**Tube labelling station for inkjet printing**

**Who needs it**
- Public hospital laboratories and biobanks. Stick-on labels come off in cold storage, so they want codes printed straight onto the tubes.
- Every figure below is measured at acceptance. Their own technicians do the repairs, on site and with hand tools.

**What it does**
- A bench station that moves a rack of tubes and a continuous inkjet head past each other.
- The head and ink cabinet are supplied separately.

**Targets**
- 100 stations a year.
- 35 tubes a rack, each 11 mm in diameter, up to 45 mm long with its cap. Caps are up to 13 mm in diameter and 10 mm long. Print runs along the tube.
- Steady printing speed of 100 mm/s; a full rack in 30 s.
- Print placed within 0.5 mm.
- 2 kg of tubes in the rack, since racks for larger tubes will follow.
- Space, with everything that moves but without the head: 650 mm wide, 550 mm deep, 450 mm high.
- Mass up to 25 kg.

**Must fit**
- Print head: upright cylinder, 41.3 mm in diameter and 250 mm long, 2 kg with its share of the ink hose. The hose may tug with 20 N in any direction. Head height is reset by hand, seldom.
- Mains 100 to 240 V by a detachable IEC 60320 cord; USB to the PC; an isolated print trigger to the ink cabinet.

**Environment and safety**
- Indoor bench. Ketone ink splashes and dries on the surfaces, and is wiped off.
- An emergency stop at the front. Nothing may move by itself after its release.
- IEC 61010-1.

**The maker**
- A small instrument builder with machining, sheet metal, printing and assembly in house. Outside suppliers do casting, moulding, extrusion, forging, heat treatment, finishing and circuit boards.

---

**1. Strokes and loads from 35 lying tubes**

Print runs along the tube, so the tubes lie flat in V cradles. Each takes 47.4 mm of length: 6 mm for the tip, 28.4 mm of cradle, 11 mm for the cap and a 2 mm rib. Five columns by seven rows at 21.4 mm need 5 × 47.4 = 237 mm of sweep and 6 × 21.4 = 128 mm of stepping. I estimate the rack at 0.9 kg and its table at 1.4 kg. With 2 kg of tubes, the sweeping axis moves 4.3 kg besides its carriage.

**2. The rack moves and the head stands still**

A moving head would drag a hose that tugs with 20 N, and would shake the ink. A moving rack costs width: 276 mm of rack plus 304 mm of travel sweeps 580 mm. The 650 mm limit allows that.

**3. Short axis below, long axis on top**

Y (154 mm) is bolted to the deck and carries X (304 mm). With the order reversed, the Y motor would sweep sideways through the arm that holds the head. Turned round, it would sweep over the front of the deck, where the emergency stop belongs. The price is overhang: at the end of X, the table's centre is 224.5 mm from the Y stage's centreline.

**4. A screw for fine steps**

A belt on a 20-tooth, 2 mm pulley moves 40 mm a turn, so one full step of a 200-step motor is 0.2 mm, a large part of the 0.5 mm allowed. A screw with 6.35 mm lead gives 0.03 mm.

- Speed: 100 / 6.35 = 15.7 turns a second, or 945 rpm.
- Force there: a size 17 motor at 0.6 A gives at least 0.059 N m, and 0.059 × 2π / 0.00635 × 0.6 = 35 N. Accelerating Y's 6.5 kg at 1 m/s² takes 6.5 N and spinning up the rotor about 4 N, plus friction.
- Near standstill, 0.178 N m gives 106 N. The double-row bearing at the far end is rated at 950 N static, nine times that.

That bearing alone fixes the screw lengthways. A slit coupling joins the motor, whose own bearings support the near end. Both axes are level and need no brake.

**5. Guides that can be wiped**

Recirculating ball rails carry more, but dried ink gets into their ball tracks. I use eight shielded V wheels under each carriage, on hardened steel ridges that a cloth can reach. Two wheels on plain studs set the line; six on eccentric studs take up the play.

The worst place is the Y carriage with X at its far end: about 10.4 N m of roll and 64 N of weight. The ridges are 39 mm apart, so 10.4 / (4 × 0.039) + 64 / 8 = 75 N along a wheel's axis, against 123 N allowed. The 45 degree flanks press the wheel sideways just as hard, against 650 N allowed, so 75 / 123 + 75 / 650 = 0.73 of its rating is used. Six wheels would use 0.96 and leave next to nothing for preload and acceleration. With the lead nut's block between the middle wheels, eight fit under a 64 mm carriage, 0.4 mm apart.

**6. One channel section for both stages**

Rails, screw and wheels sit in a channel 65 mm wide, with the carriage's plate above it; the stage is 36 mm high. Bodies 220 and 370 mm long are cut from one extrusion. Milling the 49 × 19 mm channel from solid would turn over half of the section into chips.

**7. A table that passes over the motor**

The motor plate and controller box rise 43 mm from the stage's seat. The carriage top is at 36 mm, so a 33 mm riser puts the platen at 69 mm, 26 mm clear of them. A finger needs 25 mm there; a 27 mm riser would leave 20 mm. Two pockets of 76 × 109 × 15 mm under the platen remove 2 × 124 cm³ × 2.7 = 0.67 kg from the overhang. The rack lifts off two 5 mm pins. It has a 5.15 mm hole and a 5.2 mm slot, with funnels below to find the pins.

**8. One arm from behind**

A bridge from left to right would need its columns outside the 580 mm sweep, far beyond the 457 mm base. One from front to back would put a column between the user and the rack. A single arm of 19 mm plate stands behind the rack, with a column 68 mm deep and a beam 100 mm deep. Only the column's lowest part, round its front dowel, is 76 mm deep. At full rear travel the rack stays 25 mm from the column, which a finger needs; 76 mm all the way up would leave 17 mm, for about a tenth less bend.

A whole hand fits into that gap and over the controller box too, and needs 100 mm. At 1.35 A a stalled motor would press it with 237 N, and IEC 61010-1 permits 150 N. So sense resistors on the controller boards cap both motors' current at 0.6 A, and no command can raise it. That leaves 106 N, or 141 N if a screw's efficiency is 0.8 and not 0.6.

A sideways force of 20 N at the holder's middle bends the column by 20 × 241³ / (3 × 69,000 × 68 × 19³ / 12) = 0.03 mm. The head is 202 mm in front of the column, whose twist adds 20 × 202² × 241 / (26,000 × 128,000) = 0.06 mm; joints and the hose's higher hold on the head add to that. The head slides in a 42 mm bore and a thumb screw clamps it, since its height is seldom reset.

**9. A base without paint**

Ketone ink attacks paint, so the aluminium is anodised. The deck is 10 mm thick inside its rim, which gives the M6 screws full threads and locates the walls.

**10. Stop, power and leads**

- An enclosed 15 V, 3.4 A supply keeps mains inside the base.
- The stop button breaks the 15 V feed to both stages. When it returns, the drivers stay off until the PC sends a home command.
- Each motor carries its own controller, so only power and data leads travel. The X motor moves just 154 mm, with Y, and its leads hang in a free loop.
- Each controller's power lead and one data lead drop through an 18 mm hole in the deck and are clipped under it. A second data lead is a spare and ends in a free plug. Plugs for different jobs differ, so none fits where it would bypass the fuse or the stop.

**Making 100 a year**

- Deck, bottom plate, arm and platen: milled from 6061 plate. Walls, carriages, end and motor plates, riser and arm foot: milled from bar. None of them needs a mould.
- Stage bodies and controller cases: extruded 6063, cut and machined. The cases need only 200 × 40 mm = 8 m a year, so one pressing lasts for years.
- Rails: 420 stainless, milled, induction hardened, ground.
- Studs: turned 303 stainless. Head holder and bearing nut: turned 6061.
- Lids and hatch: laser cut 5052.
- Lead covers: PA12, printed from powder.
- Rack: routed acetal, which has no coating to lose.
- Bought: motors, screws with sprung nuts, couplings, wheels, bearings, supply, inlet, stop button, connectors.

**Assembly and service**

1. Fit feet, supply and earth leads to the bottom plate, then the walls.
2. Fit stop button, lamp and interface board to the deck; wire them; screw the deck down.
3. Screw the rails into the Y body. Run the carriage in with its eccentrics slack, then set and lock them from above.
4. Fit the motor, lead screw and end plate with its bearing. Tighten the coupling on the screw last, so that no thrust is locked into the motor.
5. Add the controller box, plugging its board while it stands out of the case.
6. Bolt Y to the deck and the X body to the Y carriage; complete X there.
7. Add riser, platen and arm. Plug the leads through the hatch, close it and set the rack on.

A controller board slides out behind its rear lid. Changing the supply means taking the bottom plate off.

**Check against the brief**

- 35 tubes, 11 × 45 mm, 13 mm caps: met at exactly these sizes, but closely. A tube has 0.4 mm to spare lengthways, and a cap clears the groove under it by 0.17 mm. A tube thinner by that much lets its cap touch, so the grooves must be deepened to suit the tubes' tolerance, still to be asked of the buyer. Both axes reach every place.
- 100 mm/s: met on force if friction takes no more than 24 N; that and steadiness to be tested with the head.
- Rack in 30 s: to be timed. Seven sweeps and six steps take 18 s at full speed, plus turn-rounds.
- Print within 0.5 mm: missed as drawn with shorter tubes, and to be tested after the change. The rack's play on its pins alone lets the last column shift by about 0.3 mm across. A 44 mm tube with a 10 mm cap can also slide 1 mm lengthways, so the rack needs a way to set each cap against one side; the other errors must then be summed.
- 2 kg of tubes: not shown yet. Standing still and without preload, a wheel uses 0.73 of its rating at the end of X. Preload and acceleration may take the rest, and so would a push of 18 N on the rack there. Before the test in motion, the preload must be set and added, and larger wheels or a loading place near mid-travel decided on.
- Space: met at 586 × 464 × 393 mm as drawn, from the jog knob to the rack's edge at full travel. With hoods about 30 mm long, Y grows to 30 + 25 + 154 + 64 + 25 = 298 mm and X to 30 + 25 + 304 + 64 + 25 = 448 mm. X's motor then moves out by 54 mm and Y's back by 54 mm, past the base, which makes 640 × 486 mm. The width is to be checked once the hoods are drawn; X can give up 50 mm of travel at its motor that no tube needs.
- Mass: met; the pieces add up to about 20 kg of the 25 kg allowed.
- Head: fits its bore with 0.7 mm of play; movement under a 20 N tug to be tested.
- Mains cord, USB, isolated trigger: met by a C14 inlet, a 100 to 240 V supply, a USB socket and an optocoupler.
- Ketone ink: to be tested. Ketones attack paint, polycarbonate and PVC, in which such parts are commonly sold. So the motors' steel stacks and the lamp's bezel are ordered nickel plated, the lamp's lens in glass, and the mains rocker, the disc under the stop button and the data plugs in polyamide. The sheaths of the leads above the deck are still to be chosen by the same test. The deck's open lead holes need grommets against splashes.
- Emergency stop: met by the circuit; restart to be tested.
- IEC 61010-1: missed as drawn, and to be tested after the changes. The couplings are open to a finger, a choice made for access, and the carriages close to 1 mm from the plates at both ends. Each coupling needs a fixed hood, and fixed stops under the carriages must hold them 25 mm short of hoods and plates. The home switches sense their magnets only from close by, so they must move to where the carriages now stop. The hoods' shape, the switches' places and new runs for the leads, since both motors move, are still to be worked out. The force and pressure on a hand are to be measured; above 150 N or 50 N/cm², the current's cap must come down. The head prints from less than 25 mm above the moving tubes, so a finger guard there is to be designed too.
- Repair with hand tools: to be tried on a complete station.
- 100 a year: the processes suit it; not costed.
- Also weak: the printed lead covers are held at one end. I estimate that 20 N on the free corner damages them. They carry nothing but shield the motor's leads, so they need a second fixing at the motor plate.

To the buyer: the model that follows doesn't have the hoods, the stops, the finger guard under the head and the moved home switches yet. It can't be released until hands and fingers are safe from the carriages, the couplings and the gap under the head.

design.py (build123d, millimetres) builds the pieces and their assembly, and ends with product, the parts list, where each made piece names the folder of its shop programs. Its other words: bodies: what moves as one, the first standing still; joins: how the copies of a body hold; joints: a tree, each at 0 in the pose drawn; holds_by: the pair that keeps a setting, or hand, or load; couples: gears, screws, belts and cables; cables: drawn only; order: each copy with the way it comes from, and how far; show: about six seconds of the product at work; comes_out: pulls right out; yearly: how many are made in a year; spec: the ratings, loads, sizes and flows of such a product; drives: what moves each axis; tools: tool points with their payload. Part 1 of 3:

FILE: design.py
"""Motion unit: two crossed lead screw stages carry a rack of tubes under a fixed inkjet head holder."""

import math

from build123d import *


# ---------------------------------------------------------------- threads and fasteners
PITCH = {2: 0.4, 2.5: 0.45, 3: 0.5, 4: 0.7, 5: 0.8, 6: 1, 10: 1, 16: 0.75}  # M10 and M16 are the fine threads of the lead nut and the bearing nut
TAP_DRILL = {2: 1.6, 2.5: 2.05, 3: 2.5, 4: 3.3, 5: 4.2, 6: 5, 10: 9, 16: 15.25}
CLEAR = {2: 2.4, 2.5: 2.9, 3: 3.4, 4: 4.5, 5: 5.5, 6: 6.6}
CBORE = {2: 4.2, 3: 6, 4: 8.5, 6: 11}
CSINK = {3: 6.8, 4: 8.1}
RUN_OUT = 3  # pitches drilled beyond a blind thread
CAP_HEAD = {2: (3.8, 1.5), 3: (5.5, 2.5), 4: (7, 3), 5: (8.5, 4), 6: (10, 5)}  # ISO 4762: head, key
BUTTON_HEAD = {2.5: (4.7, 1.4, 1.5), 3: (5.7, 1.65, 2)}  # ISO 7380: head, height, key
SUNK_HEAD = {3: (6.72, 2), 4: (8, 2.5)}  # ISO 10642 M3 and DIN 7991 M4: head, key
THIN_NUT = {4: (7, 2.2), 5: (8, 2.5)}  # ISO 4035: flats, height
REAM_STOCK, REAM_RUN_OUT = 0.2, 0.6  # on the diameter; drilled beyond a blind reamed hole
LEAD_IN, EDGE_BREAK = 0.3, 0.25
PRESS, SLIP = -0.02, 0.02  # on a dowel's hole in the piece that keeps it, and in the piece that is lifted off
DOWEL_SLOT = 0.6  # the second dowel of a pair lies in a slot, which takes up the error of their pitch
PEG_D, PEG_DEEP, PEG_ROOM = 3, 4, 5  # the small dowels: pressed in so deep, and the depth of the seat that goes over them

# ---------------------------------------------------------------- base
BASE, BASE_R, BASE_EDGE = 457, 10, 1
HALF = BASE / 2
FOOT_D, FOOT_TIP, FOOT_H, FOOT_SEAT, FOOT_PITCH = 30, 25, 25, 7, 340
BOTTOM_T, WALL_T, WALL_H, DECK_RIM = 6, 10, 51, 6.5
DECK_T = 10  # inside its rim the deck drops between the walls, which it locates
DECK_STEP = BASE - 2 * WALL_T - 0.4
FLOOR_Z = FOOT_H + BOTTOM_T
DECK_Z = FLOOR_Z + WALL_H + DECK_RIM
SIDE_WALL_L = BASE - 2 * WALL_T
WALL_INSET, WALL_THREAD = 5.3, 11
END_WALL_SCREWS, SIDE_WALL_SCREWS = (-217.5, 0, 217.5), (-209.5, 0, 209.5)
WALL_SCREWS = [p for s in (-1, 1) for p in (*[(x, s * (HALF - WALL_INSET)) for x in END_WALL_SCREWS], *[(s * (HALF - WALL_INSET), y) for y in SIDE_WALL_SCREWS])]
FEET = [(i * FOOT_PITCH / 2, j * FOOT_PITCH / 2) for i in (-1, 1) for j in (-1, 1)]
CABLE_HOLE, CABLE_HOLES, CABLE_CHAMFER = 18, [(-152.5, 51.5), (1, 190.5)], 0.8
STOP_AT, STOP_HOLE, STOP_RELIEF, STOP_PANEL = (166.5, -191.5), 22.3, 44, 4  # IEC 60947-5-1 panel hole
LAMP_AT, LAMP_HOLE, LAMP_RELIEF = (-165.5, -165.5), 8.2, 22

# ---------------------------------------------------------------- inside the base, all
INLET_X, INLET_CUT, INLET_R, INLET_SCREW = 150, (47.5, 27.5), 2, 20  # IEC 60320 C14 with switch and fuse
INLET_PANEL, INLET_RELIEF, INLET_RELIEF_R = 5, (58, 46), 6
TRIGGER_X, TRIGGER_HOLE, TRIGGER_RELIEF, TRIGGER_PANEL = -160, 12.2, 22, 3  # GX12 socket
VENTS, VENT_W, VENT_H = [55 + 12 * k for k in range(5)], 6, 30
SUPPLY_AT, SUPPLY_SIZE, SUPPLY_STEP, SUPPLY_POLES = (120, 75), (99, 82, 30), 17, 9.5
SUPPLY_HOLES = [(x, y) for x in (-37, 37) for y in (-31, 31)]  # the supply's maker lets a screw enter by 2 mm and no more
SUPPLY_SEAT = 4.3  # from the supply to the seat of its M3 x 6 screws, which so enter by 1.7 and at worst by 1.99
SUPPLY_SCREWS = [(SUPPLY_AT[0] - y, SUPPLY_AT[1] + x) for x, y in SUPPLY_HOLES]
EARTH_AT, BOND_AT, LUG_T, STAR_T = (195, 135), (195, 90), 0.8, 0.8  # the inlet's earth has a screw of its own; a second one bonds the deck
P_CLIP_D, P_CLIP_W, P_CLIP_T, P_CLIP_HOLE, P_CLIP_SCREW, P_CLIP_END, WASHER_T = 3, 10, 1.2, 4.4, 9.5, 14.5, 0.8
P_CLIP_LEGS = 2 * P_CLIP_T + 0.2
P_CLIPS = {"x power": (-105, 42, -90), "x data": (-105, 62, 90), "y power": (10, 135, 0), "y data": (-10, 135, 180)}  # x, y, the side of its screw
P_CLIP_SCREWS = [(x + P_CLIP_SCREW * math.cos(math.radians(side)), y + P_CLIP_SCREW * math.sin(math.radians(side))) for x, y, side in P_CLIPS.values()]
UNDER_THREAD, STANDOFF_THREAD = 6, 6.5
HATCH_AT, HATCH_OPENING, HATCH_SIZE, HATCH_R, HATCH_T = (-53, 120), (170, 190), (190, 196), 8, 2  # under the interface board and the P-clips
HATCH_HOLES = [(x, y) for x in (-90, 90) for y in (-85, 0, 85)]
HATCH_SCREWS = [(HATCH_AT[0] + x, HATCH_AT[1] + y) for x, y in HATCH_HOLES]
PCB_T, STANDOFF_H = 1.6, 8
INTERFACE_SIZE = (100, 70)
INTERFACE_AT = (-85, HALF - WALL_T - INTERFACE_SIZE[1] / 2 - 0.5)
INTERFACE_Z = DECK_Z - DECK_T - STANDOFF_H  # the board hangs under the deck with its plugs toward the hatch, so its x runs against the product's
INTERFACE_HOLES = [(x, y) for x in (-45, 45) for y in (-30, 30)]
STANDOFFS = [(INTERFACE_AT[0] + x, INTERFACE_AT[1] + y) for x, y in INTERFACE_HOLES]
INTERFACE_PLUGS = {"usb": (-27, 27), "in": (44, -8), "stop": (28, -28), "lamp": (-31, -29), "x power": (-14, -29), "y power": (7, -29),
                   "x data": (-44, -8), "y data": (22, 28), "trigger": (44.5, 14)}
PLUG_RISE, TALL_PLUGS = 8, {"in": (3.96, 17), "stop": (5, 17), "trigger": (3, 17)}  # JST VH, JST NV and Molex Micro-Fit: pitch, height when mated
USB_X, USB_Z, USB_WINDOW, USB_R = INTERFACE_AT[0] - INTERFACE_PLUGS["usb"][0], INTERFACE_Z - PCB_T - 5.5 - FLOOR_Z, (19, 18), 3.5  # takes a USB type B plug

# ---------------------------------------------------------------- stages: x along the travel from the motor plate, y across, z up from the seat
STAGE_W, STAGE_H = 65, 36
Y_LENGTH, X_LENGTH, CARRIAGE_L, END_GAP = 220, 370, 64, 1
HOME = CARRIAGE_L / 2 + END_GAP
Y_TRAVEL, X_TRAVEL = Y_LENGTH - 2 * HOME, X_LENGTH - 2 * HOME
Y_ORIGIN, X_START = (-39.5, 92), -152
Y_CARRIAGE, X_CARRIAGE = Y_LENGTH - round(HOME), 160
TABLE_X, TABLE_Y = X_START + X_CARRIAGE, Y_ORIGIN[1] - Y_CARRIAGE
BODY_H, BODY_FLOOR, CHANNEL_W = 27, 8, 49
SIDE_LINE_Z, SIDE_LINE_W, SIDE_LINE_DEEP = 5, 1, 0.5
FIRST_HOLE, SLOT_PITCH, SLOT_ROWS, SLOT_PLAY, SLOT_SEAT = 35, 50, 25, 6, 4.3  # M6 on a 25 mm grid
RAIL_PITCH, RAIL_SCREW_Z, RAIL_SCREW_SINK = 25, 11.5, 2.9
RAIL_WEB, RAIL_RIDGE, RAIL_RIDGE_Z, RAIL_TOP, RAIL_LAND, RAIL_SHORT = 3, 5, 18, 22.5, 0.3, 0.6
AXIS_Z = 22
END_SCREWS = [(y, z) for y in (-28.3, 28.3) for z in (4, 23.5)]
END_THREAD, MOTOR_PLATE_SEAT, END_PLATE_SEAT = 8, 2.8, 7.8
END_DOWELS = [(-22, 4), (22, 4)]
END_PLATE_T, END_PLATE_H, END_PLATE_HOLES, END_PLATE_HOLE = 11.5, 34.5, [(-12.5, 15.5), (12.5, 15.5)], 6.5
MOTOR_PLATE_T, MOTOR_PLATE_H, SHAFT_SLOT = 6, 43, 7
# The fixed bearing is a 30/5, double row with angular contact. Its static rating of 950 N is nine times the 106 N of a stalled motor.
BEARING_BORE, BEARING_D, BEARING_W, BEARING_SPLIT, BEARING_RIM = 5, 14, 7, 7.8, 11.8
BEARING_SEAT, BEARING_X, BEARING_WINDOW = BEARING_D + 0.01, 3, 10.5  # the seat is H7; the window shows the washer
BEARING_NUT, BEARING_NUT_T, BEARING_NUT_KEY, BEARING_NUT_CHAMFER, BEARING_THREAD, BEARING_RUN_OUT = 16, 2.8, 10, 0.5, 3.5, 4.7  # it clamps the outer ring on its shoulder
END_WASHER, JOURNAL_END, JOURNAL_THREAD = (3.2, 9, 0.8), BEARING_X + BEARING_W - 0.2, 7  # ISO 7093; the journal stops short, so the washer clamps the inner ring
BROACH_PILOT = 1.02  # of the flats
SENSOR_AT, SENSOR_D, MAGNET_D, MAGNET_H, GLUE_GAP = (25, 31), 3, 3, 2, 0.1
CARRIAGE_UNDER = 28
CARRIAGE_HOLES = [(x, y) for x in (-SLOT_ROWS / 2, SLOT_ROWS / 2) for y in (-SLOT_PITCH / 2, SLOT_PITCH / 2)]
CARRIAGE_DOWELS = [(0, -27), (0, 27)]  # they square the X body, or the riser, to the carriage
NUT_BLOCK, NUT_BLOCK_X, NUT_BLOCK_Z, TUNNEL_W, TUNNEL_R, TUNNEL_Z = (8, 14), 0, 14.5, 15, 3.5, 29  # the block stands between the middle wheels; at home it is 1 clear of the coupling
ROLLER_D, ROLLER_ROOT, ROLLER_W, ROLLER_BORE, ROLLER_SPLIT, ROLLER_X = 14.8, 11.9, 6.35, 4, 6.4, (-23.5, -8.3, 8.3, 23.5)
ROLLER_Y = CHANNEL_W / 2 - RAIL_RIDGE - ROLLER_ROOT / 2
ROLLER_Z = RAIL_RIDGE_Z - ROLLER_W / 2
ROLLERS = [(x, y) for y in (-ROLLER_Y, ROLLER_Y) for x in ROLLER_X]
PLAIN_STUDS = [(x, y) for x, y in ROLLERS if x in (ROLLER_X[0], ROLLER_X[-1]) and y > 0]  # these two set the carriage's line; the others are eccentric, and are turned from above until their wheels bear
STUD_D, STUD_NOSE, STUD_NOSE_H, STUD_THREAD, STUD_KEY, STUD_KEY_DEEP, ECCENTRIC = 10, 6.2, 0.5, 5, 2.5, 2.2, 0.4
STUD_SHOULDER, STUD_TOP, STUD_TAIL = CARRIAGE_UNDER - ROLLER_Z - ROLLER_W, STAGE_H - 0.5 - ROLLER_Z - ROLLER_W, ROLLER_W + 3  # from the wheel's upper face
STUD_THREAD_L, TAIL_THREAD_L, STUD_CHAMFER, STUD_JOURNAL, STUD_PILOT_DEEP = 5, 4, 0.5, ROLLER_BORE - 0.01, STUD_KEY_DEEP + 0.8
STUD_HOLES = [(x + ECCENTRIC * ((x, y) not in PLAIN_STUDS), y) for x, y in ROLLERS]
STUD_WELL, STUD_WELL_DEEP = 13.5, 4  # room for a socket on the stud's nut
SCREW_D, SCREW_ROOT, SCREW_LEAD, SCREW_STARTS, SCREW_TAIL, SCREW_COLLAR = 6.35, 5, 6.35, 4, 22, 1
NUT_THREAD, NUT_D, NUT_L, NUT_ROOT = 10, 12, 15, 3
NUT_LOCK_Z, SET_SCREW_L = AXIS_Z + NUT_THREAD / 2, 6  # a set screw keeps the nut from unscrewing
NUT_SEGMENT, NUT_WINDOW, NUT_WINDOW_ARC, NUT_SPRING_T = 4, 5.2, 84, 0.2
COUPLING_D, COUPLING_L, COUPLING_X, COUPLING_SCREW, COUPLING_HUB, COUPLING_RELIEF = 12, 19, 9, 3, 6.25, 5.6  # both shafts end inside the hubs, short of the slits
SHAFT_D, SHAFT_FLAT, SHAFT_L = 5, 4.5, 20
MOTOR, MOTOR_L, MOTOR_CAP, MOTOR_PILOT, MOTOR_PILOT_H = 42.3, 46, 10.5, 22, 2  # NEMA 17
MOTOR_HOLES, MOTOR_THREAD = [(y, z) for y in (-15.5, 15.5) for z in (-15.5, 15.5)], 4.5
MOTOR_RECESS = (MOTOR_PILOT + 0.1, MOTOR_PILOT_H + 0.2)
CAP_CORNER, STACK_CORNER, ROTOR_D = 4, 7, 25.6

# ---------------------------------------------------------------- controller box: y across and z up from the motor's axis
CASE_W, CASE_H, CASE_L, CASE_WALL, CASE_CORNER, CASE_BOSS, LID_T = 58, 42, 40, 1.8, 2.5, 6.2, 2
CASE_SCREWS, CASE_THREAD = [(y, z) for y in (-25.5, 25.5) for z in (-17.5, 17.5)], 7
FRONT_LID_X = -MOTOR_PLATE_T - MOTOR_L
REAR_LID_X = FRONT_LID_X - LID_T - CASE_L
CARD_SIZE, CARD_Z, CARD_SLOT, CARD_RIB = (39.4, 53.8), -12.2, 2, 1.5
CARD_X = REAR_LID_X + CASE_L / 2
CARD_PLUGS = {"motor": (7, 21), "home": (15, -3), "jog": (-15, -4.5), "data in": (-15, 18.5), "data out": (-15, 7), "power": (-3, -21.5)}
KNOB_AT, KNOB_D, KNOB_L, KNOB_GAP, POT_BUSH, POT_SHAFT, POT_HOLE = (-16.5, 10.5), 16, 12, 3, 7, 6, 7.3
POWER_AT, POWER_WINDOW = (-18, -6), (9, 6.5)
DATA_BUSHES = {"data out": (7, 9), "data in": (18, 9)}
RELIEF_HOLE, RELIEF_FLATS, RELIEF_HEAD, RELIEF_HEAD_T, RELIEF_TAIL = 8, 7.3, 10, 3, 6  # the hole passes the lead's plug, and the split bushing then closes round the lead
COVER_IN, COVER_OUT, COVER_H, COVER_WALL, COVER_END = 21.5, 29.5, 24, 1.2, 6
COVER_SCREWS, COVER_PILOT = [(24.8, -6), (24.8, 6)], 1.7
LEAD_HOLE_AT, LEAD_HOLE, LEAD_SLOT_END, BUSH_D, BUSH_BORE = (24.5, 0), 6.3, 13, 5.8, 4  # the slot passes the motor's plug, and the motor then closes most of it

# ---------------------------------------------------------------- table
RISER_H, RISER_SEAT = 33, 17.5  # a finger fits between the platen and the controller box
PLATEN_SIZE, PLATEN_R, PLATEN_EDGE = (273, 125, 19), 10, 1.5
PLATEN_SCREWS, PLATEN_SINK, PLATEN_THREAD = [(-19, 0), (19, 0)], 7, 15
PLATEN_POCKETS, PLATEN_POCKET, POCKET_R = [(-88, 0), (88, 0)], (76, 109, 15), 8  # in the underside
RISER_DOWELS = [(0, -14), (0, 14)]
DOWEL_D, DOWEL_DEEP = 5, 10
PINS, PIN_H = [(-132, 6.5), (44, 6.5)], 6
RACK_SIZE, RACK_R, RACK_FLOOR = (276, 150, 19), 1, 12.7
COLUMNS, COLUMN_PITCH, FIRST_COLUMN, TIP_GROOVE, CAP_GROOVE, RIB = 5, 47.4, -126.4, 6, 11, 2
ROWS, ROW_PITCH, FIRST_ROW, CRADLE_FLOOR, CRADLE_FLANK = 7, 21.4, -61, 5, 30
CRADLE_L = COLUMN_PITCH - TIP_GROOVE - CAP_GROOVE - RIB
COLUMN_X = [FIRST_COLUMN + k * COLUMN_PITCH for k in range(COLUMNS)]
ROW_Y = [FIRST_ROW + k * ROW_PITCH for k in range(ROWS)]
RACK_HOLE, RACK_SLOT, RACK_SLOT_W = 5.15, (37, 62), 5.2
FUNNEL_DEEP, FUNNEL_FLANK = 4, 30  # they find the pins from 2.8 aside and leave 1.5 of them in the straight, too little to bind
FUNNEL = FUNNEL_DEEP * math.tan(math.radians(FUNNEL_FLANK))
RISER_Z = DECK_Z + 2 * STAGE_H
PLATEN_Z = RISER_Z + RISER_H
RACK_Z = PLATEN_Z + PLATEN_SIZE[2]

# ---------------------------------------------------------------- arm
HEAD_AT, ARM_TOP = (43.5, -8.5), 304
ARM_T, COLUMN, BEAM, ARM_OUTER_R, ARM_INNER_R, ARM_EDGE = 19, 76, 100, 22, 20, 1.5
COLUMN_CUT, COLUMN_CUT_Z, COLUMN_CUT_R = 8, 16, 8  # above its front dowel the column steps back, so that a finger fits between it and the rack
SHOE_SIZE, SHOE_R, SHOE_SEAT = (56, COLUMN, 13), 5, 6.5
SHOE_Y = HALF - COLUMN / 2 - 1
SHOE_SCREWS = [(x, y) for x in (-19, 19) for y in (-19, 19)]
SHOE_DOWELS = [(-23, 0), (23, 0)]
ARM_SCREWS, ARM_DOWELS, ARM_THREAD = [(0, -12), (0, 12)], [(0, -29), (0, 29)], 16
HOLDER_D, HOLDER_BORE, HOLDER_H, HOLDER_TOP_R, HOLDER_LOW_R, HOLDER_MOUTH = 76, 42, 100, 5, 4, 0.8  # the bore takes a 41.3 mm print head
HOLDER_SEAT, HOLDER_SLOT, HOLDER_SINK = 35.3, ARM_T + 0.1, 28
HOLDER_SCREWS = (HOLDER_H / 2 - 31.75, HOLDER_H / 2 + 31.75)
INDEX_MARK = (23, 32, 1, 0.3)  # from, to, width, depth
ARM_H = ARM_TOP - SHOE_SIZE[2]
ARM_REACH = SHOE_Y - HEAD_AT[1] - HOLDER_SEAT
HOLDER_Z = DECK_Z + ARM_TOP - HOLDER_H
THUMB_D, THUMB_T, THUMB_COLLAR, THUMB_L, THUMB_GRIP, THUMB_OUT = 21, 4, 14, 27, 6, 49
THUMB_TURNS = [(THUMB_OUT - HOLDER_D / 2 - back) / PITCH[6] for back in (THUMB_L, 0)]  # it comes right out; with no head in the bore it runs in to its collar
CLIP_AT, CLIP_TURN, CLIP_SIZE = (-196, 174), 41, (26, 14, 7)
PLUG_D, PLUG_L, DATA_D, POWER_D = 12, 41, 3.4, 3.2

ON_BASE = (Align.CENTER, Align.CENTER, Align.MIN)
HANGING = (Align.CENTER, Align.CENTER, Align.MAX)


def slot_places(length):
    return [(x, y) for x in range(FIRST_HOLE, length - FIRST_HOLE + 1, SLOT_PITCH) for y in (-SLOT_ROWS / 2, SLOT_ROWS / 2)]


def rail_places(length):
    return list(range(FIRST_HOLE, length - FIRST_HOLE + 1, RAIL_PITCH))


Y_BOLTS = [p for p in slot_places(Y_LENGTH) if p[0] in (FIRST_HOLE, FIRST_HOLE + 2 * SLOT_PITCH)]
DECK_THREADS = [(Y_ORIGIN[0] + y, Y_ORIGIN[1] - x) for x, y in Y_BOLTS] + [(HEAD_AT[0] + x, SHOE_Y + y) for x, y in SHOE_SCREWS]
Y_SEATS = [(FIRST_HOLE, 0), (Y_LENGTH - FIRST_HOLE, 0)]  # under each body, for the dowels that it stands on
X_SEATS = [(Y_ORIGIN[0] - X_START + y, 0) for _, y in CARRIAGE_DOWELS]
DECK_DOWELS = [(Y_ORIGIN[0] + y, Y_ORIGIN[1] - x) for x, y in Y_SEATS] + [(HEAD_AT[0] + x, SHOE_Y + y) for x, y in SHOE_DOWELS]


# ---------------------------------------------------------------- features
def polar(r, angle):
    return r * math.cos(math.radians(angle)), r * math.sin(math.radians(angle))


def facing(point, normal):
    """A place at point whose z points along normal."""
    return Plane(origin=point, z_dir=normal).location


def at_level(points, z, up=1):
    return [facing((x, y, z), (0, 0, up)) for x, y in points]


def at_end(points, x, way, z0=0):
    return [facing((x, y, z0 + z), (way, 0, 0)) for y, z in points]


def drill(places, d, depth, lead_in=0):
    with Locations(*places):
        Cylinder(d / 2, depth, align=HANGING, mode=Mode.SUBTRACT)
        if lead_in:
            Cone(d / 2, d / 2 + lead_in, lead_in, align=HANGING, mode=Mode.SUBTRACT)


def tap(places, m, depth):
    """A blind thread with the tap drill's run-out under it."""
    drill(places, m, depth)
    drill(places, TAP_DRILL[m], depth + RUN_OUT * PITCH[m])


def ream(places, d, depth, fit=PRESS):
    """A blind hole for a dowel of diameter d, with its lead-in and the drill's run-out under it."""
    drill(places, d + fit, depth, LEAD_IN)
    drill(places, d - REAM_STOCK, depth + REAM_RUN_OUT)


def dowel_seats(places, d, depth):
    """The hole and the slot that go over a pair of dowels; the slot points at the hole."""
    hole, slot = places
    ream([hole], d, depth, SLIP)
    mouth = Plane(origin=slot.position, x_dir=hole.position - slot.position, z_dir=Plane(slot).z_dir)
    for width, deep, taper in ((d + SLIP, depth, 0), (d + SLIP + 2 * LEAD_IN, LEAD_IN, 45)):
        with BuildSketch(mouth) as outline:
            SlotCenterToCenter(DOWEL_SLOT, width)
        extrude(outline.sketch, amount=deep, dir=-mouth.z_dir, taper=taper, mode=Mode.SUBTRACT)


def counterbore(places, m, sink, through):
    drill(places, CLEAR[m], through)
    drill(places, CBORE[m], sink)


def countersink(places, m, through):
    drill(places, CLEAR[m], through, (CSINK[m] - CLEAR[m]) / 2)


def hex_socket(top, key, depth):
    with BuildSketch(Plane.XY.offset(top)) as socket:
        RegularPolygon(key / 2, 6, major_radius=False)
    extrude(socket.sketch, amount=-depth, mode=Mode.SUBTRACT)


def broached(top, key, depth, drilled):
    """A hexagon socket with the pilot hole that it is broached from."""
    hex_socket(top, key, depth)
    drill(at_level([(0, 0)], top), round(BROACH_PILOT * key, 2), drilled)


def chamfered(width, height, corner):
    with BuildSketch() as outline:
        Rectangle(width, height)
        chamfer(outline.vertices(), corner)
    return outline.sketch


def turned(points):
    """The half section through points (r, z), to revolve about z."""
    with BuildSketch(Plane.XZ) as section:
        Polygon(*points, align=None)
    return section.sketch


# ---------------------------------------------------------------- base
def make_deck():
    with BuildPart() as deck:
        with BuildSketch():
            RectangleRounded(BASE, BASE, BASE_R)
        extrude(amount=-DECK_RIM)
        fillet(deck.edges().group_by(Axis.Z)[-1], BASE_EDGE)
        with BuildSketch():
            RectangleRounded(DECK_STEP, DECK_STEP, BASE_R)
        extrude(amount=-DECK_T)
        countersink(at_level(WALL_SCREWS, 0), 4, DECK_RIM)
        drill(at_level(DECK_THREADS, 0), 6, DECK_T)
        drill(at_level(CABLE_HOLES, 0), CABLE_HOLE, DECK_T, CABLE_CHAMFER)
        drill(at_level(CABLE_HOLES, -DECK_T, -1), CABLE_HOLE, DECK_T, CABLE_CHAMFER)
        for at, hole, relief in ((STOP_AT, STOP_HOLE, STOP_RELIEF), (LAMP_AT, LAMP_HOLE, LAMP_RELIEF)):
            drill(at_level([at], 0), hole, DECK_T)
            drill(at_level([at], -DECK_T, -1), relief, DECK_T - STOP_PANEL)  # room for the ring nut
        tap(at_level([BOND_AT, *P_CLIP_SCREWS], -DECK_T, -1), 4, UNDER_THREAD)
        tap(at_level(STANDOFFS, -DECK_T, -1), 3, STANDOFF_THREAD)
        ream(at_level(DECK_DOWELS, 0), PEG_D, PEG_DEEP)
    return deck.part


def make_bottom_plate():
    with BuildPart() as plate:
        with BuildSketch():
            RectangleRounded(BASE, BASE, BASE_R)
        extrude(amount=BOTTOM_T)
        fillet(plate.edges().group_by(Axis.Z)[0], BASE_EDGE)
        countersink(at_level(WALL_SCREWS, 0, -1), 4, BOTTOM_T)
        counterbore(at_level(SUPPLY_SCREWS, 0, -1), 3, BOTTOM_T - SUPPLY_SEAT, BOTTOM_T)
        for places, m in ((FEET, 5), (HATCH_SCREWS, 3), ([EARTH_AT, BOND_AT], 4)):
            drill(at_level(places, BOTTOM_T), m, BOTTOM_T)
        with BuildSketch():
            with Locations(HATCH_AT):
                RectangleRounded(*HATCH_OPENING, HATCH_R)
        extrude(amount=BOTTOM_T, mode=Mode.SUBTRACT)
        rims = plate.edges(Select.LAST).filter_by(Plane.XY)
        chamfer(rims + plate.faces().sort_by(Axis.Z)[-1].outer_wire().edges(), EDGE_BREAK)
    return plate.part


def make_hatch():
    with BuildPart() as hatch:
        with BuildSketch():
            RectangleRounded(*HATCH_SIZE, HATCH_R)
        extrude(amount=HATCH_T)
        drill(at_level(HATCH_HOLES, HATCH_T), CLEAR[3], HATCH_T)
    return hatch.part


def wall_threads(places):
    """Threads in both edges of a wall that stands on z = 0 with its outer face at y = -WALL_T."""
    points = [(x, WALL_INSET - WALL_T) for x in places]
    tap(at_level(points, WALL_H) + at_level(points, 0, -1), 4, WALL_THREAD)


def make_front_wall():
    with BuildPart() as wall:
        with BuildSketch():
            with Locations((0, HALF - WALL_T)):
                RectangleRounded(BASE, BASE, BASE_R)
            Rectangle(BASE, WALL_T, align=(Align.CENTER, Align.MAX), mode=Mode.INTERSECT)
        extrude(amount=WALL_H)
        wall_threads(END_WALL_SCREWS)
    return wall.part


def make_rear_wall():
    """It is fitted turned round, so its x runs against the product's. It is the front wall with the ports"""
    middle = WALL_H / 2
    with BuildPart() as wall:
        add(make_front_wall())
        with BuildSketch(Plane.XZ):
            with Locations((-INLET_X, middle)):
                RectangleRounded(*INLET_CUT, INLET_R)
            with Locations((-USB_X, USB_Z)):
                RectangleRounded(*USB_WINDOW, USB_R)
            with Locations(*[(-x, middle) for x in VENTS]):
                SlotOverall(VENT_H, VENT_W, rotation=90)
        extrude(amount=WALL_T, mode=Mode.SUBTRACT)
        chamfer([edge for face in wall.faces().filter_by(Axis.Y) for rim in face.inner_wires() for edge in rim.edges()], EDGE_BREAK)
        with BuildSketch(Plane.XZ):
            with Locations((-INLET_X, middle)):
                RectangleRounded(*INLET_RELIEF, INLET_RELIEF_R)
        extrude(amount=WALL_T - INLET_PANEL, mode=Mode.SUBTRACT)
        drill([facing((-INLET_X, 0, middle + s * INLET_SCREW), (0, 1, 0)) for s in (-1, 1)], 3, WALL_T)
        socket = [facing((-TRIGGER_X, 0, middle), (0, 1, 0))]
        drill(socket, TRIGGER_HOLE, WALL_T)
        drill(socket, TRIGGER_RELIEF, WALL_T - TRIGGER_PANEL)
    return wall.part


def make_side_wall():
    with BuildPart() as wall:
        Box(SIDE_WALL_L, WALL_T, WALL_H, align=(Align.CENTER, Align.MAX, Align.MIN))
        wall_threads(SIDE_WALL_SCREWS)
    return wall.part


# ---------------------------------------------------------------- arm
def make_arm_foot():
    width, depth, height = SHOE_SIZE
    with BuildPart() as foot:
        with BuildSketch():
            RectangleRounded(width, depth, SHOE_R)
        extrude(amount=height)
        counterbore(at_level(SHOE_SCREWS, height), 6, height - SHOE_SEAT, height)
        counterbore(at_level(ARM_SCREWS, 0, -1), 6, height - SHOE_SEAT, height)
        dowel_seats(at_level(ARM_DOWELS, height), DOWEL_D, height)
        dowel_seats(at_level(SHOE_DOWELS, 0, -1), PEG_D, PEG_ROOM)
    return foot.part


ARM_OUTLINE = [(-COLUMN / 2, 0, 0), (COLUMN / 2, 0, 0), (COLUMN / 2, ARM_H, ARM_OUTER_R), (-ARM_REACH, ARM_H, 0), (-ARM_REACH, ARM_H - BEAM, 0), (COLUMN_CUT - COLUMN / 2, ARM_H - BEAM, ARM_INNER_R),
               (COLUMN_CUT - COLUMN / 2, COLUMN_CUT_Z + COLUMN_CUT, COLUMN_CUT_R), (-COLUMN / 2, COLUMN_CUT_Z, COLUMN_CUT_R)]  # y, z, radius


def make_arm():
    with BuildPart() as arm:
        with BuildSketch(Plane.YZ) as outline:
            Polygon(*[p[:2] for p in ARM_OUTLINE], align=None)
            for y, z, radius in ARM_OUTLINE:
                if radius:
                    fillet(outline.vertices().sort_by_distance((y, z, 0))[0], radius)
        extrude(amount=ARM_T / 2, both=True)
        rims = [e for face in arm.faces().filter_by(Axis.X) for e in face.edges()]
        fillet([e for e in rims if e.center().Z > 1 and e.center().Y > 1 - ARM_REACH], ARM_EDGE)  # the two seats stay square
        tap(at_level(ARM_SCREWS, 0, -1), 6, ARM_THREAD)
        ream(at_level(ARM_DOWELS, 0, -1), DOWEL_D, DOWEL_DEEP)
        tap([facing((0, -ARM_REACH, ARM_H - HOLDER_H + z), (0, -1, 0)) for z in HOLDER_SCREWS], 6, ARM_THREAD)
    return arm.part


def make_holder():
    start, end, width, depth = INDEX_MARK
    with BuildPart() as holder:
        Cylinder(HOLDER_D / 2, HOLDER_H, align=ON_BASE)
        fillet(holder.edges().group_by(Axis.Z)[-1], HOLDER_TOP_R)
        fillet(holder.edges().group_by(Axis.Z)[0], HOLDER_LOW_R)
        drill(at_level([(0, 0)], HOLDER_H) + at_level([(0, 0)], 0, -1), HOLDER_BORE, HOLDER_H, HOLDER_MOUTH)
        with Locations((0, HOLDER_SEAT, 0)):  # the arm's nose sits in this slot
            Box(HOLDER_SLOT, HOLDER_D, HOLDER_H, align=(Align.CENTER, Align.MIN, Align.MIN), mode=Mode.SUBTRACT)
        counterbore([facing((0, -HOLDER_D / 2, z), (0, -1, 0)) for z in HOLDER_SCREWS], 6, HOLDER_D / 2 + HOLDER_SINK, HOLDER_D)
        drill([facing((0, -HOLDER_D / 2, HOLDER_H / 2), (0, -1, 0))], 6, HOLDER_D / 2)
        with BuildSketch(Plane.XY.offset(HOLDER_H)):  # the mark that the head is turned to
            with Locations(((start + end) / 2, 0)):
                SlotCenterToCenter(end - start, width)
        extrude(amount=-depth, mode=Mode.SUBTRACT)
    return holder.part


# ---------------------------------------------------------------- stages
def mirrored(half):
    """A closed outline from its half on +y."""
    return [*half, *[(-y, z) for y, z in reversed(half)]]


BODY_SECTION = mirrored([(STAGE_W / 2, 0), (STAGE_W / 2, SIDE_LINE_Z - SIDE_LINE_W / 2), (STAGE_W / 2 - SIDE_LINE_DEEP, SIDE_LINE_Z), (STAGE_W / 2, SIDE_LINE_Z + SIDE_LINE_W / 2),
                         (STAGE_W / 2, BODY_H - SIDE_LINE_DEEP), (STAGE_W / 2 - SIDE_LINE_DEEP, BODY_H), (CHANNEL_W / 2, BODY_H), (CHANNEL_W / 2, BODY_FLOOR)])
RAIL_SECTION = [(0, BODY_FLOOR), (RAIL_WEB, BODY_FLOOR), (RAIL_WEB, RAIL_RIDGE_Z - RAIL_RIDGE + RAIL_WEB), (RAIL_RIDGE - RAIL_LAND, RAIL_RIDGE_Z - RAIL_LAND),
                (RAIL_RIDGE - RAIL_LAND, RAIL_RIDGE_Z + RAIL_LAND), (RAIL_RIDGE + RAIL_RIDGE_Z - RAIL_TOP, RAIL_TOP), (0, RAIL_TOP)]  # from the wall, height


def stage_body(length, seats):
    with BuildPart() as body:
        with BuildSketch(Plane.YZ):
            Polygon(*BODY_SECTION, align=None)
        extrude(amount=length)
        for width, floor in ((CLEAR[6], 0), (CBORE[6], SLOT_SEAT)):
            with BuildSketch(Plane.XY.offset(floor)):
                with Locations(*slot_places(length)):
                    SlotCenterToCenter(SLOT_PLAY, width)
            extrude(amount=BODY_FLOOR - floor, mode=Mode.SUBTRACT)
        counterbore([facing((x, s * STAGE_W / 2, RAIL_SCREW_Z), (0, s, 0)) for x in rail_places(length) for s in (-1, 1)], 2, RAIL_SCREW_SINK, (STAGE_W - CHANNEL_W) / 2)
        for x, way in ((0, -1), (length, 1)):
            tap(at_end(END_SCREWS, x, way), 3, END_THREAD)
            ream(at_end(END_DOWELS, x, way), PEG_D, PEG_DEEP)
        dowel_seats(at_level(seats, 0, -1), PEG_D, PEG_ROOM)
    return body.part


def make_y_body():
    return stage_body(Y_LENGTH, Y_SEATS)


def make_x_body():
    return stage_body(X_LENGTH, X_SEATS)


def rail(length):
    with BuildPart() as bar:
        with BuildSketch(Plane.YZ):
            Polygon(*RAIL_SECTION, align=None)
        extrude(amount=(length - RAIL_SHORT) / 2, both=True)
        drill([facing((x - length / 2, 0, RAIL_SCREW_Z), (0, -1, 0)) for x in rail_places(length)], 2, RAIL_WEB)
    return bar.part


def make_y_rail():
    return rail(Y_LENGTH)


def make_x_rail():
    return rail(X_LENGTH)


def make_end_plate():
    """It lies from x = 0, the body's end, outward."""
    with BuildPart() as plate:
        Box(END_PLATE_T, STAGE_W, END_PLATE_H, align=(Align.MIN, Align.CENTER, Align.MIN))
        counterbore(at_end(END_SCREWS, END_PLATE_T, 1), 3, END_PLATE_T - END_PLATE_SEAT, END_PLATE_T)
        drill(at_end(END_PLATE_HOLES, END_PLATE_T, 1), END_PLATE_HOLE, END_PLATE_T)
        mouth = at_end([(0, AXIS_Z)], 0, -1)
        drill(mouth, BEARING_WINDOW, END_PLATE_T)
        drill(mouth, BEARING_SEAT, BEARING_X + BEARING_W)
        drill(mouth, TAP_DRILL[BEARING_NUT], BEARING_RUN_OUT)
        drill(mouth, BEARING_NUT, BEARING_THREAD)
        drill(at_end([(0, AXIS_Z)], BEARING_RUN_OUT, -1), BEARING_SEAT, 1, LEAD_IN)
        dowel_seats(at_end(END_DOWELS, 0, -1), PEG_D, PEG_ROOM)
        with Locations((END_PLATE_T, 0, SIDE_LINE_Z)):
            Box(2 * SIDE_LINE_DEEP, 2 * END_SCREWS[-1][0], SIDE_LINE_W, mode=Mode.SUBTRACT)
    return plate.part


def make_motor_plate():
    """It lies from x = 0, the body's end, toward the motor."""
    outer = -MOTOR_PLATE_T
    with BuildPart() as plate:
        Box(MOTOR_PLATE_T, STAGE_W, MOTOR_PLATE_H, align=(Align.MAX, Align.CENTER, Align.MIN))
        drill(at_end([(0, AXIS_Z)], outer, -1), *MOTOR_RECESS, LEAD_IN)
        with BuildSketch(Plane.YZ):
            with Locations((0, MOTOR_PLATE_H)):
                SlotCenterToCenter(2 * (MOTOR_PLATE_H - AXIS_Z), SHAFT_SLOT, rotation=90)
        extrude(amount=outer, mode=Mode.SUBTRACT)
        countersink(at_end(MOTOR_HOLES, 0, 1, AXIS_Z), 3, MOTOR_PLATE_T)
        counterbore(at_end(END_SCREWS, outer, -1), 3, MOTOR_PLATE_T - MOTOR_PLATE_SEAT, MOTOR_PLATE_T)
        dowel_seats(at_end(END_DOWELS, 0, 1), PEG_D, MOTOR_PLATE_T)
        drill(at_end([SENSOR_AT], 0, 1), SENSOR_D + GLUE_GAP, MOTOR_PLATE_T)
    return plate.part


def make_carriage():
    with BuildPart() as carriage:
        with Locations((0, 0, STAGE_H)):
            Box(CARRIAGE_L, STAGE_W, STAGE_H - CARRIAGE_UNDER, align=HANGING)
        with BuildSketch(Plane.XY.offset(CARRIAGE_UNDER)):  # it passes over the coupling and the nut
            with Locations((NUT_BLOCK_X, 0)), GridLocations(CARRIAGE_L + NUT_BLOCK[0], 0, 2, 1):
                RectangleRounded(CARRIAGE_L, TUNNEL_W, TUNNEL_R)
        extrude(amount=TUNNEL_Z - CARRIAGE_UNDER, mode=Mode.SUBTRACT)
        with Locations((NUT_BLOCK_X, 0, NUT_BLOCK_Z)):
            Box(*NUT_BLOCK, CARRIAGE_UNDER - NUT_BLOCK_Z, align=ON_BASE)
        drill(at_end([(0, AXIS_Z)], NUT_BLOCK_X + NUT_BLOCK[0] / 2, 1), NUT_THREAD, NUT_BLOCK[0])
        drill(at_level([(NUT_BLOCK_X, 0)], STAGE_H), 3, STAGE_H - AXIS_Z)
        drill(at_level(CARRIAGE_HOLES, STAGE_H), 6, STAGE_H - CARRIAGE_UNDER)
        drill(at_level(STUD_HOLES, CARRIAGE_UNDER, -1), STUD_THREAD + SLIP, STAGE_H - CARRIAGE_UNDER, LEAD_IN)
        drill(at_level(STUD_HOLES, STAGE_H), STUD_WELL, STUD_WELL_DEEP)
        ream(at_level(CARRIAGE_DOWELS, STAGE_H), PEG_D, PEG_DEEP)
        drill(at_end([SENSOR_AT], -CARRIAGE_L / 2, -1), MAGNET_D + GLUE_GAP, MAGNET_H)
    return carriage.part


def roller_stud(offset):
    """Its nose stands on the wheel's inner ring at z = 0. The shank goes up through the carriage, and the journal, offset from it, down through the wheel."""
    with BuildPart() as stud:
        with Locations((0, 0, STUD_NOSE_H)):
            Cylinder(STUD_D / 2, STUD_SHOULDER - STUD_NOSE_H, align=ON_BASE)
            Cylinder(STUD_THREAD / 2, STUD_TOP - STUD_NOSE_H, align=ON_BASE)
        with Locations((-offset, 0, STUD_NOSE_H)):
            Cylinder(STUD_NOSE / 2, STUD_NOSE_H, align=HANGING)
            Cylinder(STUD_JOURNAL / 2, STUD_TAIL + STUD_NOSE_H, align=HANGING)
        chamfer(stud.edges().group_by(Axis.Z)[-1] + stud.edges().group_by(Axis.Z)[0], STUD_CHAMFER)
        broached(STUD_TOP, STUD_KEY, STUD_KEY_DEEP, STUD_PILOT_DEEP)
    return stud.part


def make_roller_stud():
    return roller_stud(0)


def make_eccentric_stud():
    return roller_stud(ECCENTRIC)


def make_bearing_nut():
    """A threaded ring that bears on the outer ring at z = 0; a hexagon key turns it."""
    with BuildPart() as ring:
        Cylinder(BEARING_NUT / 2, BEARING_NUT_T, align=HANGING)
        chamfer(ring.edges().group_by(Axis.Z)[-1], BEARING_NUT_CHAMFER)
        broached(0, BEARING_NUT_KEY, BEARING_NUT_T, BEARING_NUT_T)
    return ring.part


# ---------------------------------------------------------------- controller box
def case_room():
    """The hollow of the extrusion, with the screw bosses and the slots for the board."""
    side, top = CASE_W / 2 - CASE_WALL, CASE_H / 2 - CASE_WALL
    boss_y, boss_z, rib = CASE_W / 2 - CASE_BOSS, CASE_H / 2 - CASE_BOSS, CASE_W / 2 - CASE_WALL - CARD_RIB
    return mirrored([(boss_y, -top), (boss_y, -boss_z), (rib, -boss_z), (rib, CARD_Z), (side, CARD_Z), (side, CARD_Z + CARD_SLOT), (rib, CARD_Z + CARD_SLOT),
                     (rib, CARD_Z + CARD_SLOT + CARD_RIB), (side, CARD_Z + CARD_SLOT + CARD_RIB), (side, boss_z), (boss_y, boss_z), (boss_y, top)])


CASE_SECTION = mirrored([(CASE_W / 2 - CASE_CORNER, -CASE_H / 2), (CASE_W / 2, CASE_CORNER - CASE_H / 2), (CASE_W / 2, CASE_H / 2 - CASE_CORNER), (CASE_W / 2 - CASE_CORNER, CASE_H / 2)])


def make_controller_case():
    with BuildPart() as case:
        with BuildSketch(Plane.YZ):
            Polygon(*CASE_SECTION, align=None)
            Polygon(*case_room(), align=None, mode=Mode.SUBTRACT)
        extrude(amount=CASE_L)
        tap(at_end(CASE_SCREWS, 0, -1) + at_end(CASE_SCREWS, CASE_L, 1), 2.5, CASE_THREAD)
    return case.part


FRONT_LID_HOLES = [(CASE_SCREWS, CLEAR[2.5]), (MOTOR_HOLES, CLEAR[3]), (COVER_SCREWS, CLEAR[2])]
REAR_LID_HOLES = [(CASE_SCREWS, CLEAR[2.5]), ([KNOB_AT], POT_HOLE)]
LEAD_SLOT_AT, LEAD_SLOT = ((LEAD_HOLE_AT[0] + LEAD_SLOT_END) / 2, LEAD_HOLE_AT[1]), (LEAD_HOLE_AT[0] - LEAD_SLOT_END + LEAD_HOLE, LEAD_HOLE)


def lid(holes):
    """A lid lying flat: its x is across the stage, its y is up."""
    with BuildPart() as sheet:
        with BuildSketch():
            Polygon(*CASE_SECTION, align=None)
            for places, d in holes:
                with Locations(*places):
                    Circle(d / 2, mode=Mode.SUBTRACT)
        extrude(amount=LID_T)
    return sheet.part


def make_front_lid():
    with BuildPart() as sheet:
        add(lid(FRONT_LID_HOLES))
        with BuildSketch():
            with Locations(LEAD_SLOT_AT):
                SlotOverall(*LEAD_SLOT)
        extrude(amount=LID_T, mode=Mode.SUBTRACT)
    return sheet.part


def make_rear_lid():
    with BuildPart() as sheet:
        add(lid(REAR_LID_HOLES))
        with BuildSketch():
            with Locations(*DATA_BUSHES.values()):
                Circle(RELIEF_HOLE / 2)
                Rectangle(RELIEF_FLATS, RELIEF_HOLE, mode=Mode.INTERSECT)
            with Locations(POWER_AT):
                Rectangle(*POWER_WINDOW)
        extrude(amount=LID_T, mode=Mode.SUBTRACT)
    return sheet.part

def make_lead_cover():
    """It lies along the motor from the front lid at x = 0, open toward the motor."""
    length, depth = MOTOR_L - 0.8, COVER_OUT - COVER_IN
    with BuildPart() as cover:
        with Locations((0, COVER_IN, 0)):
            Box(length, depth, COVER_H, align=(Align.MIN, Align.MIN, Align.CENTER))
        fillet(cover.edges().filter_by(Axis.X).group_by(Axis.Y)[-1], 1)
        with Locations((COVER_END, COVER_IN, 0)):
            Box(length, depth - COVER_WALL, COVER_H - 2 * COVER_WALL, align=(Align.MIN, Align.MIN, Align.CENTER), mode=Mode.SUBTRACT)
        with Locations(*at_end([LEAD_HOLE_AT], 0, -1)):  # this bush lines the hole in the lid
            Cylinder(BUSH_D / 2, LID_T, align=ON_BASE)
        drill(at_end([LEAD_HOLE_AT], -LID_T, -1), BUSH_BORE, LID_T + COVER_END)
        with Locations((-LID_T, *LEAD_HOLE_AT)):  # the leads are laid in from the motor's side, with their plugs on
            Box(LID_T + COVER_END, depth, BUSH_BORE, align=(Align.MIN, Align.MAX, Align.CENTER), mode=Mode.SUBTRACT)
        drill(at_end(COVER_SCREWS, 0, -1), COVER_PILOT, COVER_END)
    return cover.part


def make_controller_board():
    with BuildPart() as board:
        Box(*CARD_SIZE, PCB_T, align=ON_BASE)
    return board.part


def make_interface_board():
    with BuildPart() as board:
        Box(*INTERFACE_SIZE, PCB_T, align=ON_BASE)
        drill(at_level(INTERFACE_HOLES, PCB_T), 3.2, PCB_T)
    return board.part


# ---------------------------------------------------------------- table
def make_riser():
    with BuildPart() as riser:
        Box(CARRIAGE_L, STAGE_W, RISER_H, align=ON_BASE)
        counterbore(at_level(CARRIAGE_HOLES, RISER_H), 6, RISER_H - RISER_SEAT, RISER_H)
        tap(at_level(PLATEN_SCREWS, RISER_H), 6, PLATEN_THREAD)
        ream(at_level(RISER_DOWELS, RISER_H), DOWEL_D, DOWEL_DEEP)
        dowel_seats(at_level(CARRIAGE_DOWELS, 0, -1), PEG_D, PEG_ROOM)
    return riser.part


def make_platen():
    length, width, thick = PLATEN_SIZE
    with BuildPart() as platen:
        with BuildSketch():
            RectangleRounded(length, width, PLATEN_R)
        extrude(amount=thick)
        fillet(platen.edges().group_by(Axis.Z)[-1] + platen.edges().group_by(Axis.Z)[0], PLATEN_EDGE)
        counterbore(at_level(PLATEN_SCREWS, thick), 6, PLATEN_SINK, thick)
        ream(at_level(PINS, thick), DOWEL_D, DOWEL_DEEP)
        dowel_seats(at_level(RISER_DOWELS, 0, -1), DOWEL_D, DOWEL_DEEP + 1)
        with BuildSketch():
            with Locations(*PLATEN_POCKETS):
                RectangleRounded(*PLATEN_POCKET[:2], POCKET_R)
        extrude(amount=PLATEN_POCKET[2], mode=Mode.SUBTRACT)
    return platen.part


def make_rack():
    length, width, thick = RACK_SIZE
    deep = thick - RACK_FLOOR
    flare = deep * math.tan(math.radians(CRADLE_FLANK))
    with BuildPart() as rack:
        with BuildSketch():
            RectangleRounded(length, width, RACK_R)
        extrude(amount=thick)
        with BuildSketch(Plane.XY.offset(thick)):  # cross grooves clear the tubes' tips and caps
            for start, groove in ((0, TIP_GROOVE), (TIP_GROOVE + CRADLE_L, CAP_GROOVE)):
                with Locations(*[(x + start, 0) for x in COLUMN_X]):
                    Rectangle(groove, width, align=(Align.MIN, Align.CENTER))
        extrude(amount=-deep, mode=Mode.SUBTRACT)
        with BuildSketch(*[Plane.YZ.offset(x + TIP_GROOVE) for x in COLUMN_X]):  # cradles for tubes of 11 mm
            with Locations(*[(y, RACK_FLOOR) for y in ROW_Y]):
                Polygon(*mirrored([(CRADLE_FLOOR / 2, 0), (CRADLE_FLOOR / 2 + flare, deep)]), align=None)
        extrude(amount=CRADLE_L, mode=Mode.SUBTRACT)
        drill(at_level(PINS[:1], 0, -1), RACK_HOLE, thick)
        with Locations(PINS[0]):
            Cone(RACK_HOLE / 2 + FUNNEL, RACK_HOLE / 2, FUNNEL_DEEP, align=ON_BASE, mode=Mode.SUBTRACT)
        for slot, height, taper in ((RACK_SLOT_W, thick, 0), (RACK_SLOT_W + 2 * FUNNEL, FUNNEL_DEEP, FUNNEL_FLANK)):
            with BuildSketch():
                with Locations((sum(RACK_SLOT) / 2, PINS[1][1])):
                    SlotCenterToCenter(RACK_SLOT[1] - RACK_SLOT[0], slot)
            extrude(amount=height, taper=taper, mode=Mode.SUBTRACT)
    return rack.part


# ---------------------------------------------------------------- bought: fasteners
def make_cap_screw(m, length):
    head, key = CAP_HEAD[m]
    tip, edge = 0.1 * m, 0.1 * m
    with BuildPart() as screw:
        revolve(turned([(0, -length), (m / 2 - tip, -length), (m / 2, tip - length), (m / 2, 0), (head / 2, 0), (head / 2, m - edge), (head / 2 - edge, m), (0, m)]), Axis.Z)
        hex_socket(m, key, 0.55 * m)
    return screw.part


def make_button_screw(m, length):
    head, height, key = BUTTON_HEAD[m]
    with BuildPart() as screw:
        Cylinder(head / 2, height, align=ON_BASE)
        fillet(screw.edges().group_by(Axis.Z)[-1], 0.85 * height)
        Cylinder(m / 2, length, align=HANGING)
        chamfer(screw.edges().group_by(Axis.Z)[0], 0.1 * m)
        hex_socket(height, key, 0.65 * height)
    return screw.part


def make_sunk_screw(m, length):
    head, key = SUNK_HEAD[m]
    with BuildPart() as screw:
        revolve(turned([(0, -length), (0.4 * m, -length), (m / 2, 0.1 * m - length), (m / 2, (m - head) / 2), (head / 2, 0), (0, 0)]), Axis.Z)
        hex_socket(0, key, 0.44 * m)
    return screw.part


def make_set_screw(length):
    with BuildPart() as screw:
        Cylinder(1.5, length, align=HANGING)
        chamfer(screw.edges().group_by(Axis.Z)[0], 0.35)
        hex_socket(0, 1.5, 0.4 * length)
    return screw.part


def make_tapping_screw():
    with BuildPart() as screw:
        revolve(turned([(0, -6.5), (0.2, -6.5), (1.1, -4.7), (1.1, 0), (2.1, 0), (2.1, 1), (1.4, 1.8), (0, 1.8)]), Axis.Z)
        with Locations((0, 0, 1.8)), PolarLocations(0, 2, angular_range=180):
            Box(2.2, 0.5, 1, align=HANGING, mode=Mode.SUBTRACT)
    return screw.part


def make_thin_nut(m):
    flats, height = THIN_NUT[m]
    with BuildPart() as nut:
        with BuildSketch():
            RegularPolygon(flats / 2, 6, major_radius=False)
            Circle(m / 2, mode=Mode.SUBTRACT)
        extrude(amount=height)
        revolve(turned([(0, 0), (0.49 * flats, 0), (0.59 * flats, 0.45), (0.59 * flats, height - 0.45), (0.49 * flats, height), (0, height)]), Axis.Z, mode=Mode.INTERSECT)
    return nut.part


def make_ring(bore, outside, width):
    with BuildPart() as ring:
        Cylinder(outside / 2, width, align=ON_BASE)
        Hole(bore / 2)
    return ring.part


def make_lock_washer():
    with BuildPart() as washer:
        add(make_ring(4.3, 8, STAR_T))
        with PolarLocations(4, 11):
            Box(1.8, 0.5, 2, mode=Mode.SUBTRACT)
    return washer.part


def make_dowel(d, length):
    with BuildPart() as pin:
        Cylinder(d / 2, length, align=ON_BASE)
        chamfer(pin.edges().filter_by(GeomType.CIRCLE), 0.1 * d if length > d else 0.15)
    return pin.part


def make_standoff():
    with BuildPart() as standoff:
        with BuildSketch():
            RegularPolygon(2.75, 6, major_radius=False)
        extrude(amount=STANDOFF_H)
        Cylinder(1.5, 6, align=HANGING)
        drill(at_level([(0, 0)], STANDOFF_H), 3, 6)
    return standoff.part


def make_thumb_screw():
    with BuildPart() as screw:
        with Locations((0, 0, THUMB_T)):
            Cylinder(THUMB_D / 2, THUMB_T, align=ON_BASE)
        chamfer(screw.edges().filter_by(GeomType.CIRCLE), 0.5)
        with Locations((0, 0, 1.5 * THUMB_T)), PolarLocations(THUMB_D / 2, 48):
            Box(0.6, 0.6, THUMB_T, rotation=(0, 0, 45), mode=Mode.SUBTRACT)  # straight knurl
        Cylinder(THUMB_COLLAR / 2, THUMB_T, align=ON_BASE)
        drill(at_level([(0, 0)], 0, -1), 6, THUMB_GRIP)
    return screw.part


def make_thumb_stud():
    with BuildPart() as stud:
        with Locations((0, 0, THUMB_GRIP)):
            Cylinder(3, THUMB_L + THUMB_GRIP, align=HANGING)
        chamfer(stud.edges().group_by(Axis.Z)[0], 0.6)
    return stud.part


# ---------------------------------------------------------------- bought: drive
def motor_block(top, length, corner, bore):
    """A length of the motor's frame; the flange's face is z = 0 and the shaft points up."""
    with BuildPart() as block:
        extrude(Plane.XY.offset(top) * chamfered(MOTOR, MOTOR, corner), amount=-length)
        Hole(bore / 2)
    return block.part


def make_motor_front_cap():
    with BuildPart() as cap:
        add(motor_block(0, MOTOR_CAP, CAP_CORNER, SHAFT_D + 0.1))
        add(make_ring(SHAFT_D + 0.1, MOTOR_PILOT, MOTOR_PILOT_H))
        drill(at_level(MOTOR_HOLES, 0), 3, MOTOR_THREAD + 1)
    return cap.part


def make_motor_stator():
    return motor_block(-MOTOR_CAP, MOTOR_L - 2 * MOTOR_CAP, STACK_CORNER, ROTOR_D + 0.4)


def make_motor_rear_cap():
    with BuildPart() as cap:
        add(motor_block(MOTOR_CAP - MOTOR_L, MOTOR_CAP, CAP_CORNER, SHAFT_D + 0.1))
        drill(at_level(MOTOR_HOLES, -MOTOR_L, -1), 3, MOTOR_THREAD + 1)
    return cap.part


def make_motor_rotor():
    with BuildPart() as rotor:
        with Locations((0, 0, SHAFT_L)):
            Cylinder(SHAFT_D / 2, SHAFT_L + MOTOR_L - 2, align=HANGING)
        chamfer(rotor.edges().group_by(Axis.Z)[-1], LEAD_IN)
        with Locations((SHAFT_FLAT - SHAFT_D / 2, 0, SHAFT_L)):
            Box(1, SHAFT_D, 15, align=(Align.MIN, Align.CENTER, Align.MAX), mode=Mode.SUBTRACT)
        with Locations((0, 0, -MOTOR_L / 2)):
            Cylinder(ROTOR_D / 2, MOTOR_L - 2 * MOTOR_CAP - 0.2)
    return rotor.part


COUPLING_SCREWS = [(z, angle) for z in (COUPLING_SCREW, COUPLING_L - COUPLING_SCREW) for angle in (0, 90)]


def make_coupling():
    with BuildPart() as coupling:
        Cylinder(COUPLING_D / 2, COUPLING_L, align=ON_BASE)
        chamfer(coupling.edges().filter_by(GeomType.CIRCLE), 0.4)
        Hole(SHAFT_D / 2 + 0.01)
        with Locations((0, 0, COUPLING_HUB)):
            Cylinder(COUPLING_RELIEF / 2, COUPLING_L - 2 * COUPLING_HUB, align=ON_BASE, mode=Mode.SUBTRACT)
        for k in range(4):  # slits from alternate sides let it bend
            with Locations(Location((0, 0, COUPLING_L / 2 + 2 * k - 3), (0, 0, 45 + 180 * k))), Locations((-4.5, 0, 0)):
                Box(COUPLING_D, COUPLING_D, 0.5, align=(Align.MIN, Align.CENTER, Align.CENTER), mode=Mode.SUBTRACT)
        drill([facing((*polar(COUPLING_D / 2, angle), z), (*polar(1, angle), 0)) for z, angle in COUPLING_SCREWS], 3, COUPLING_D / 2)
    return coupling.part
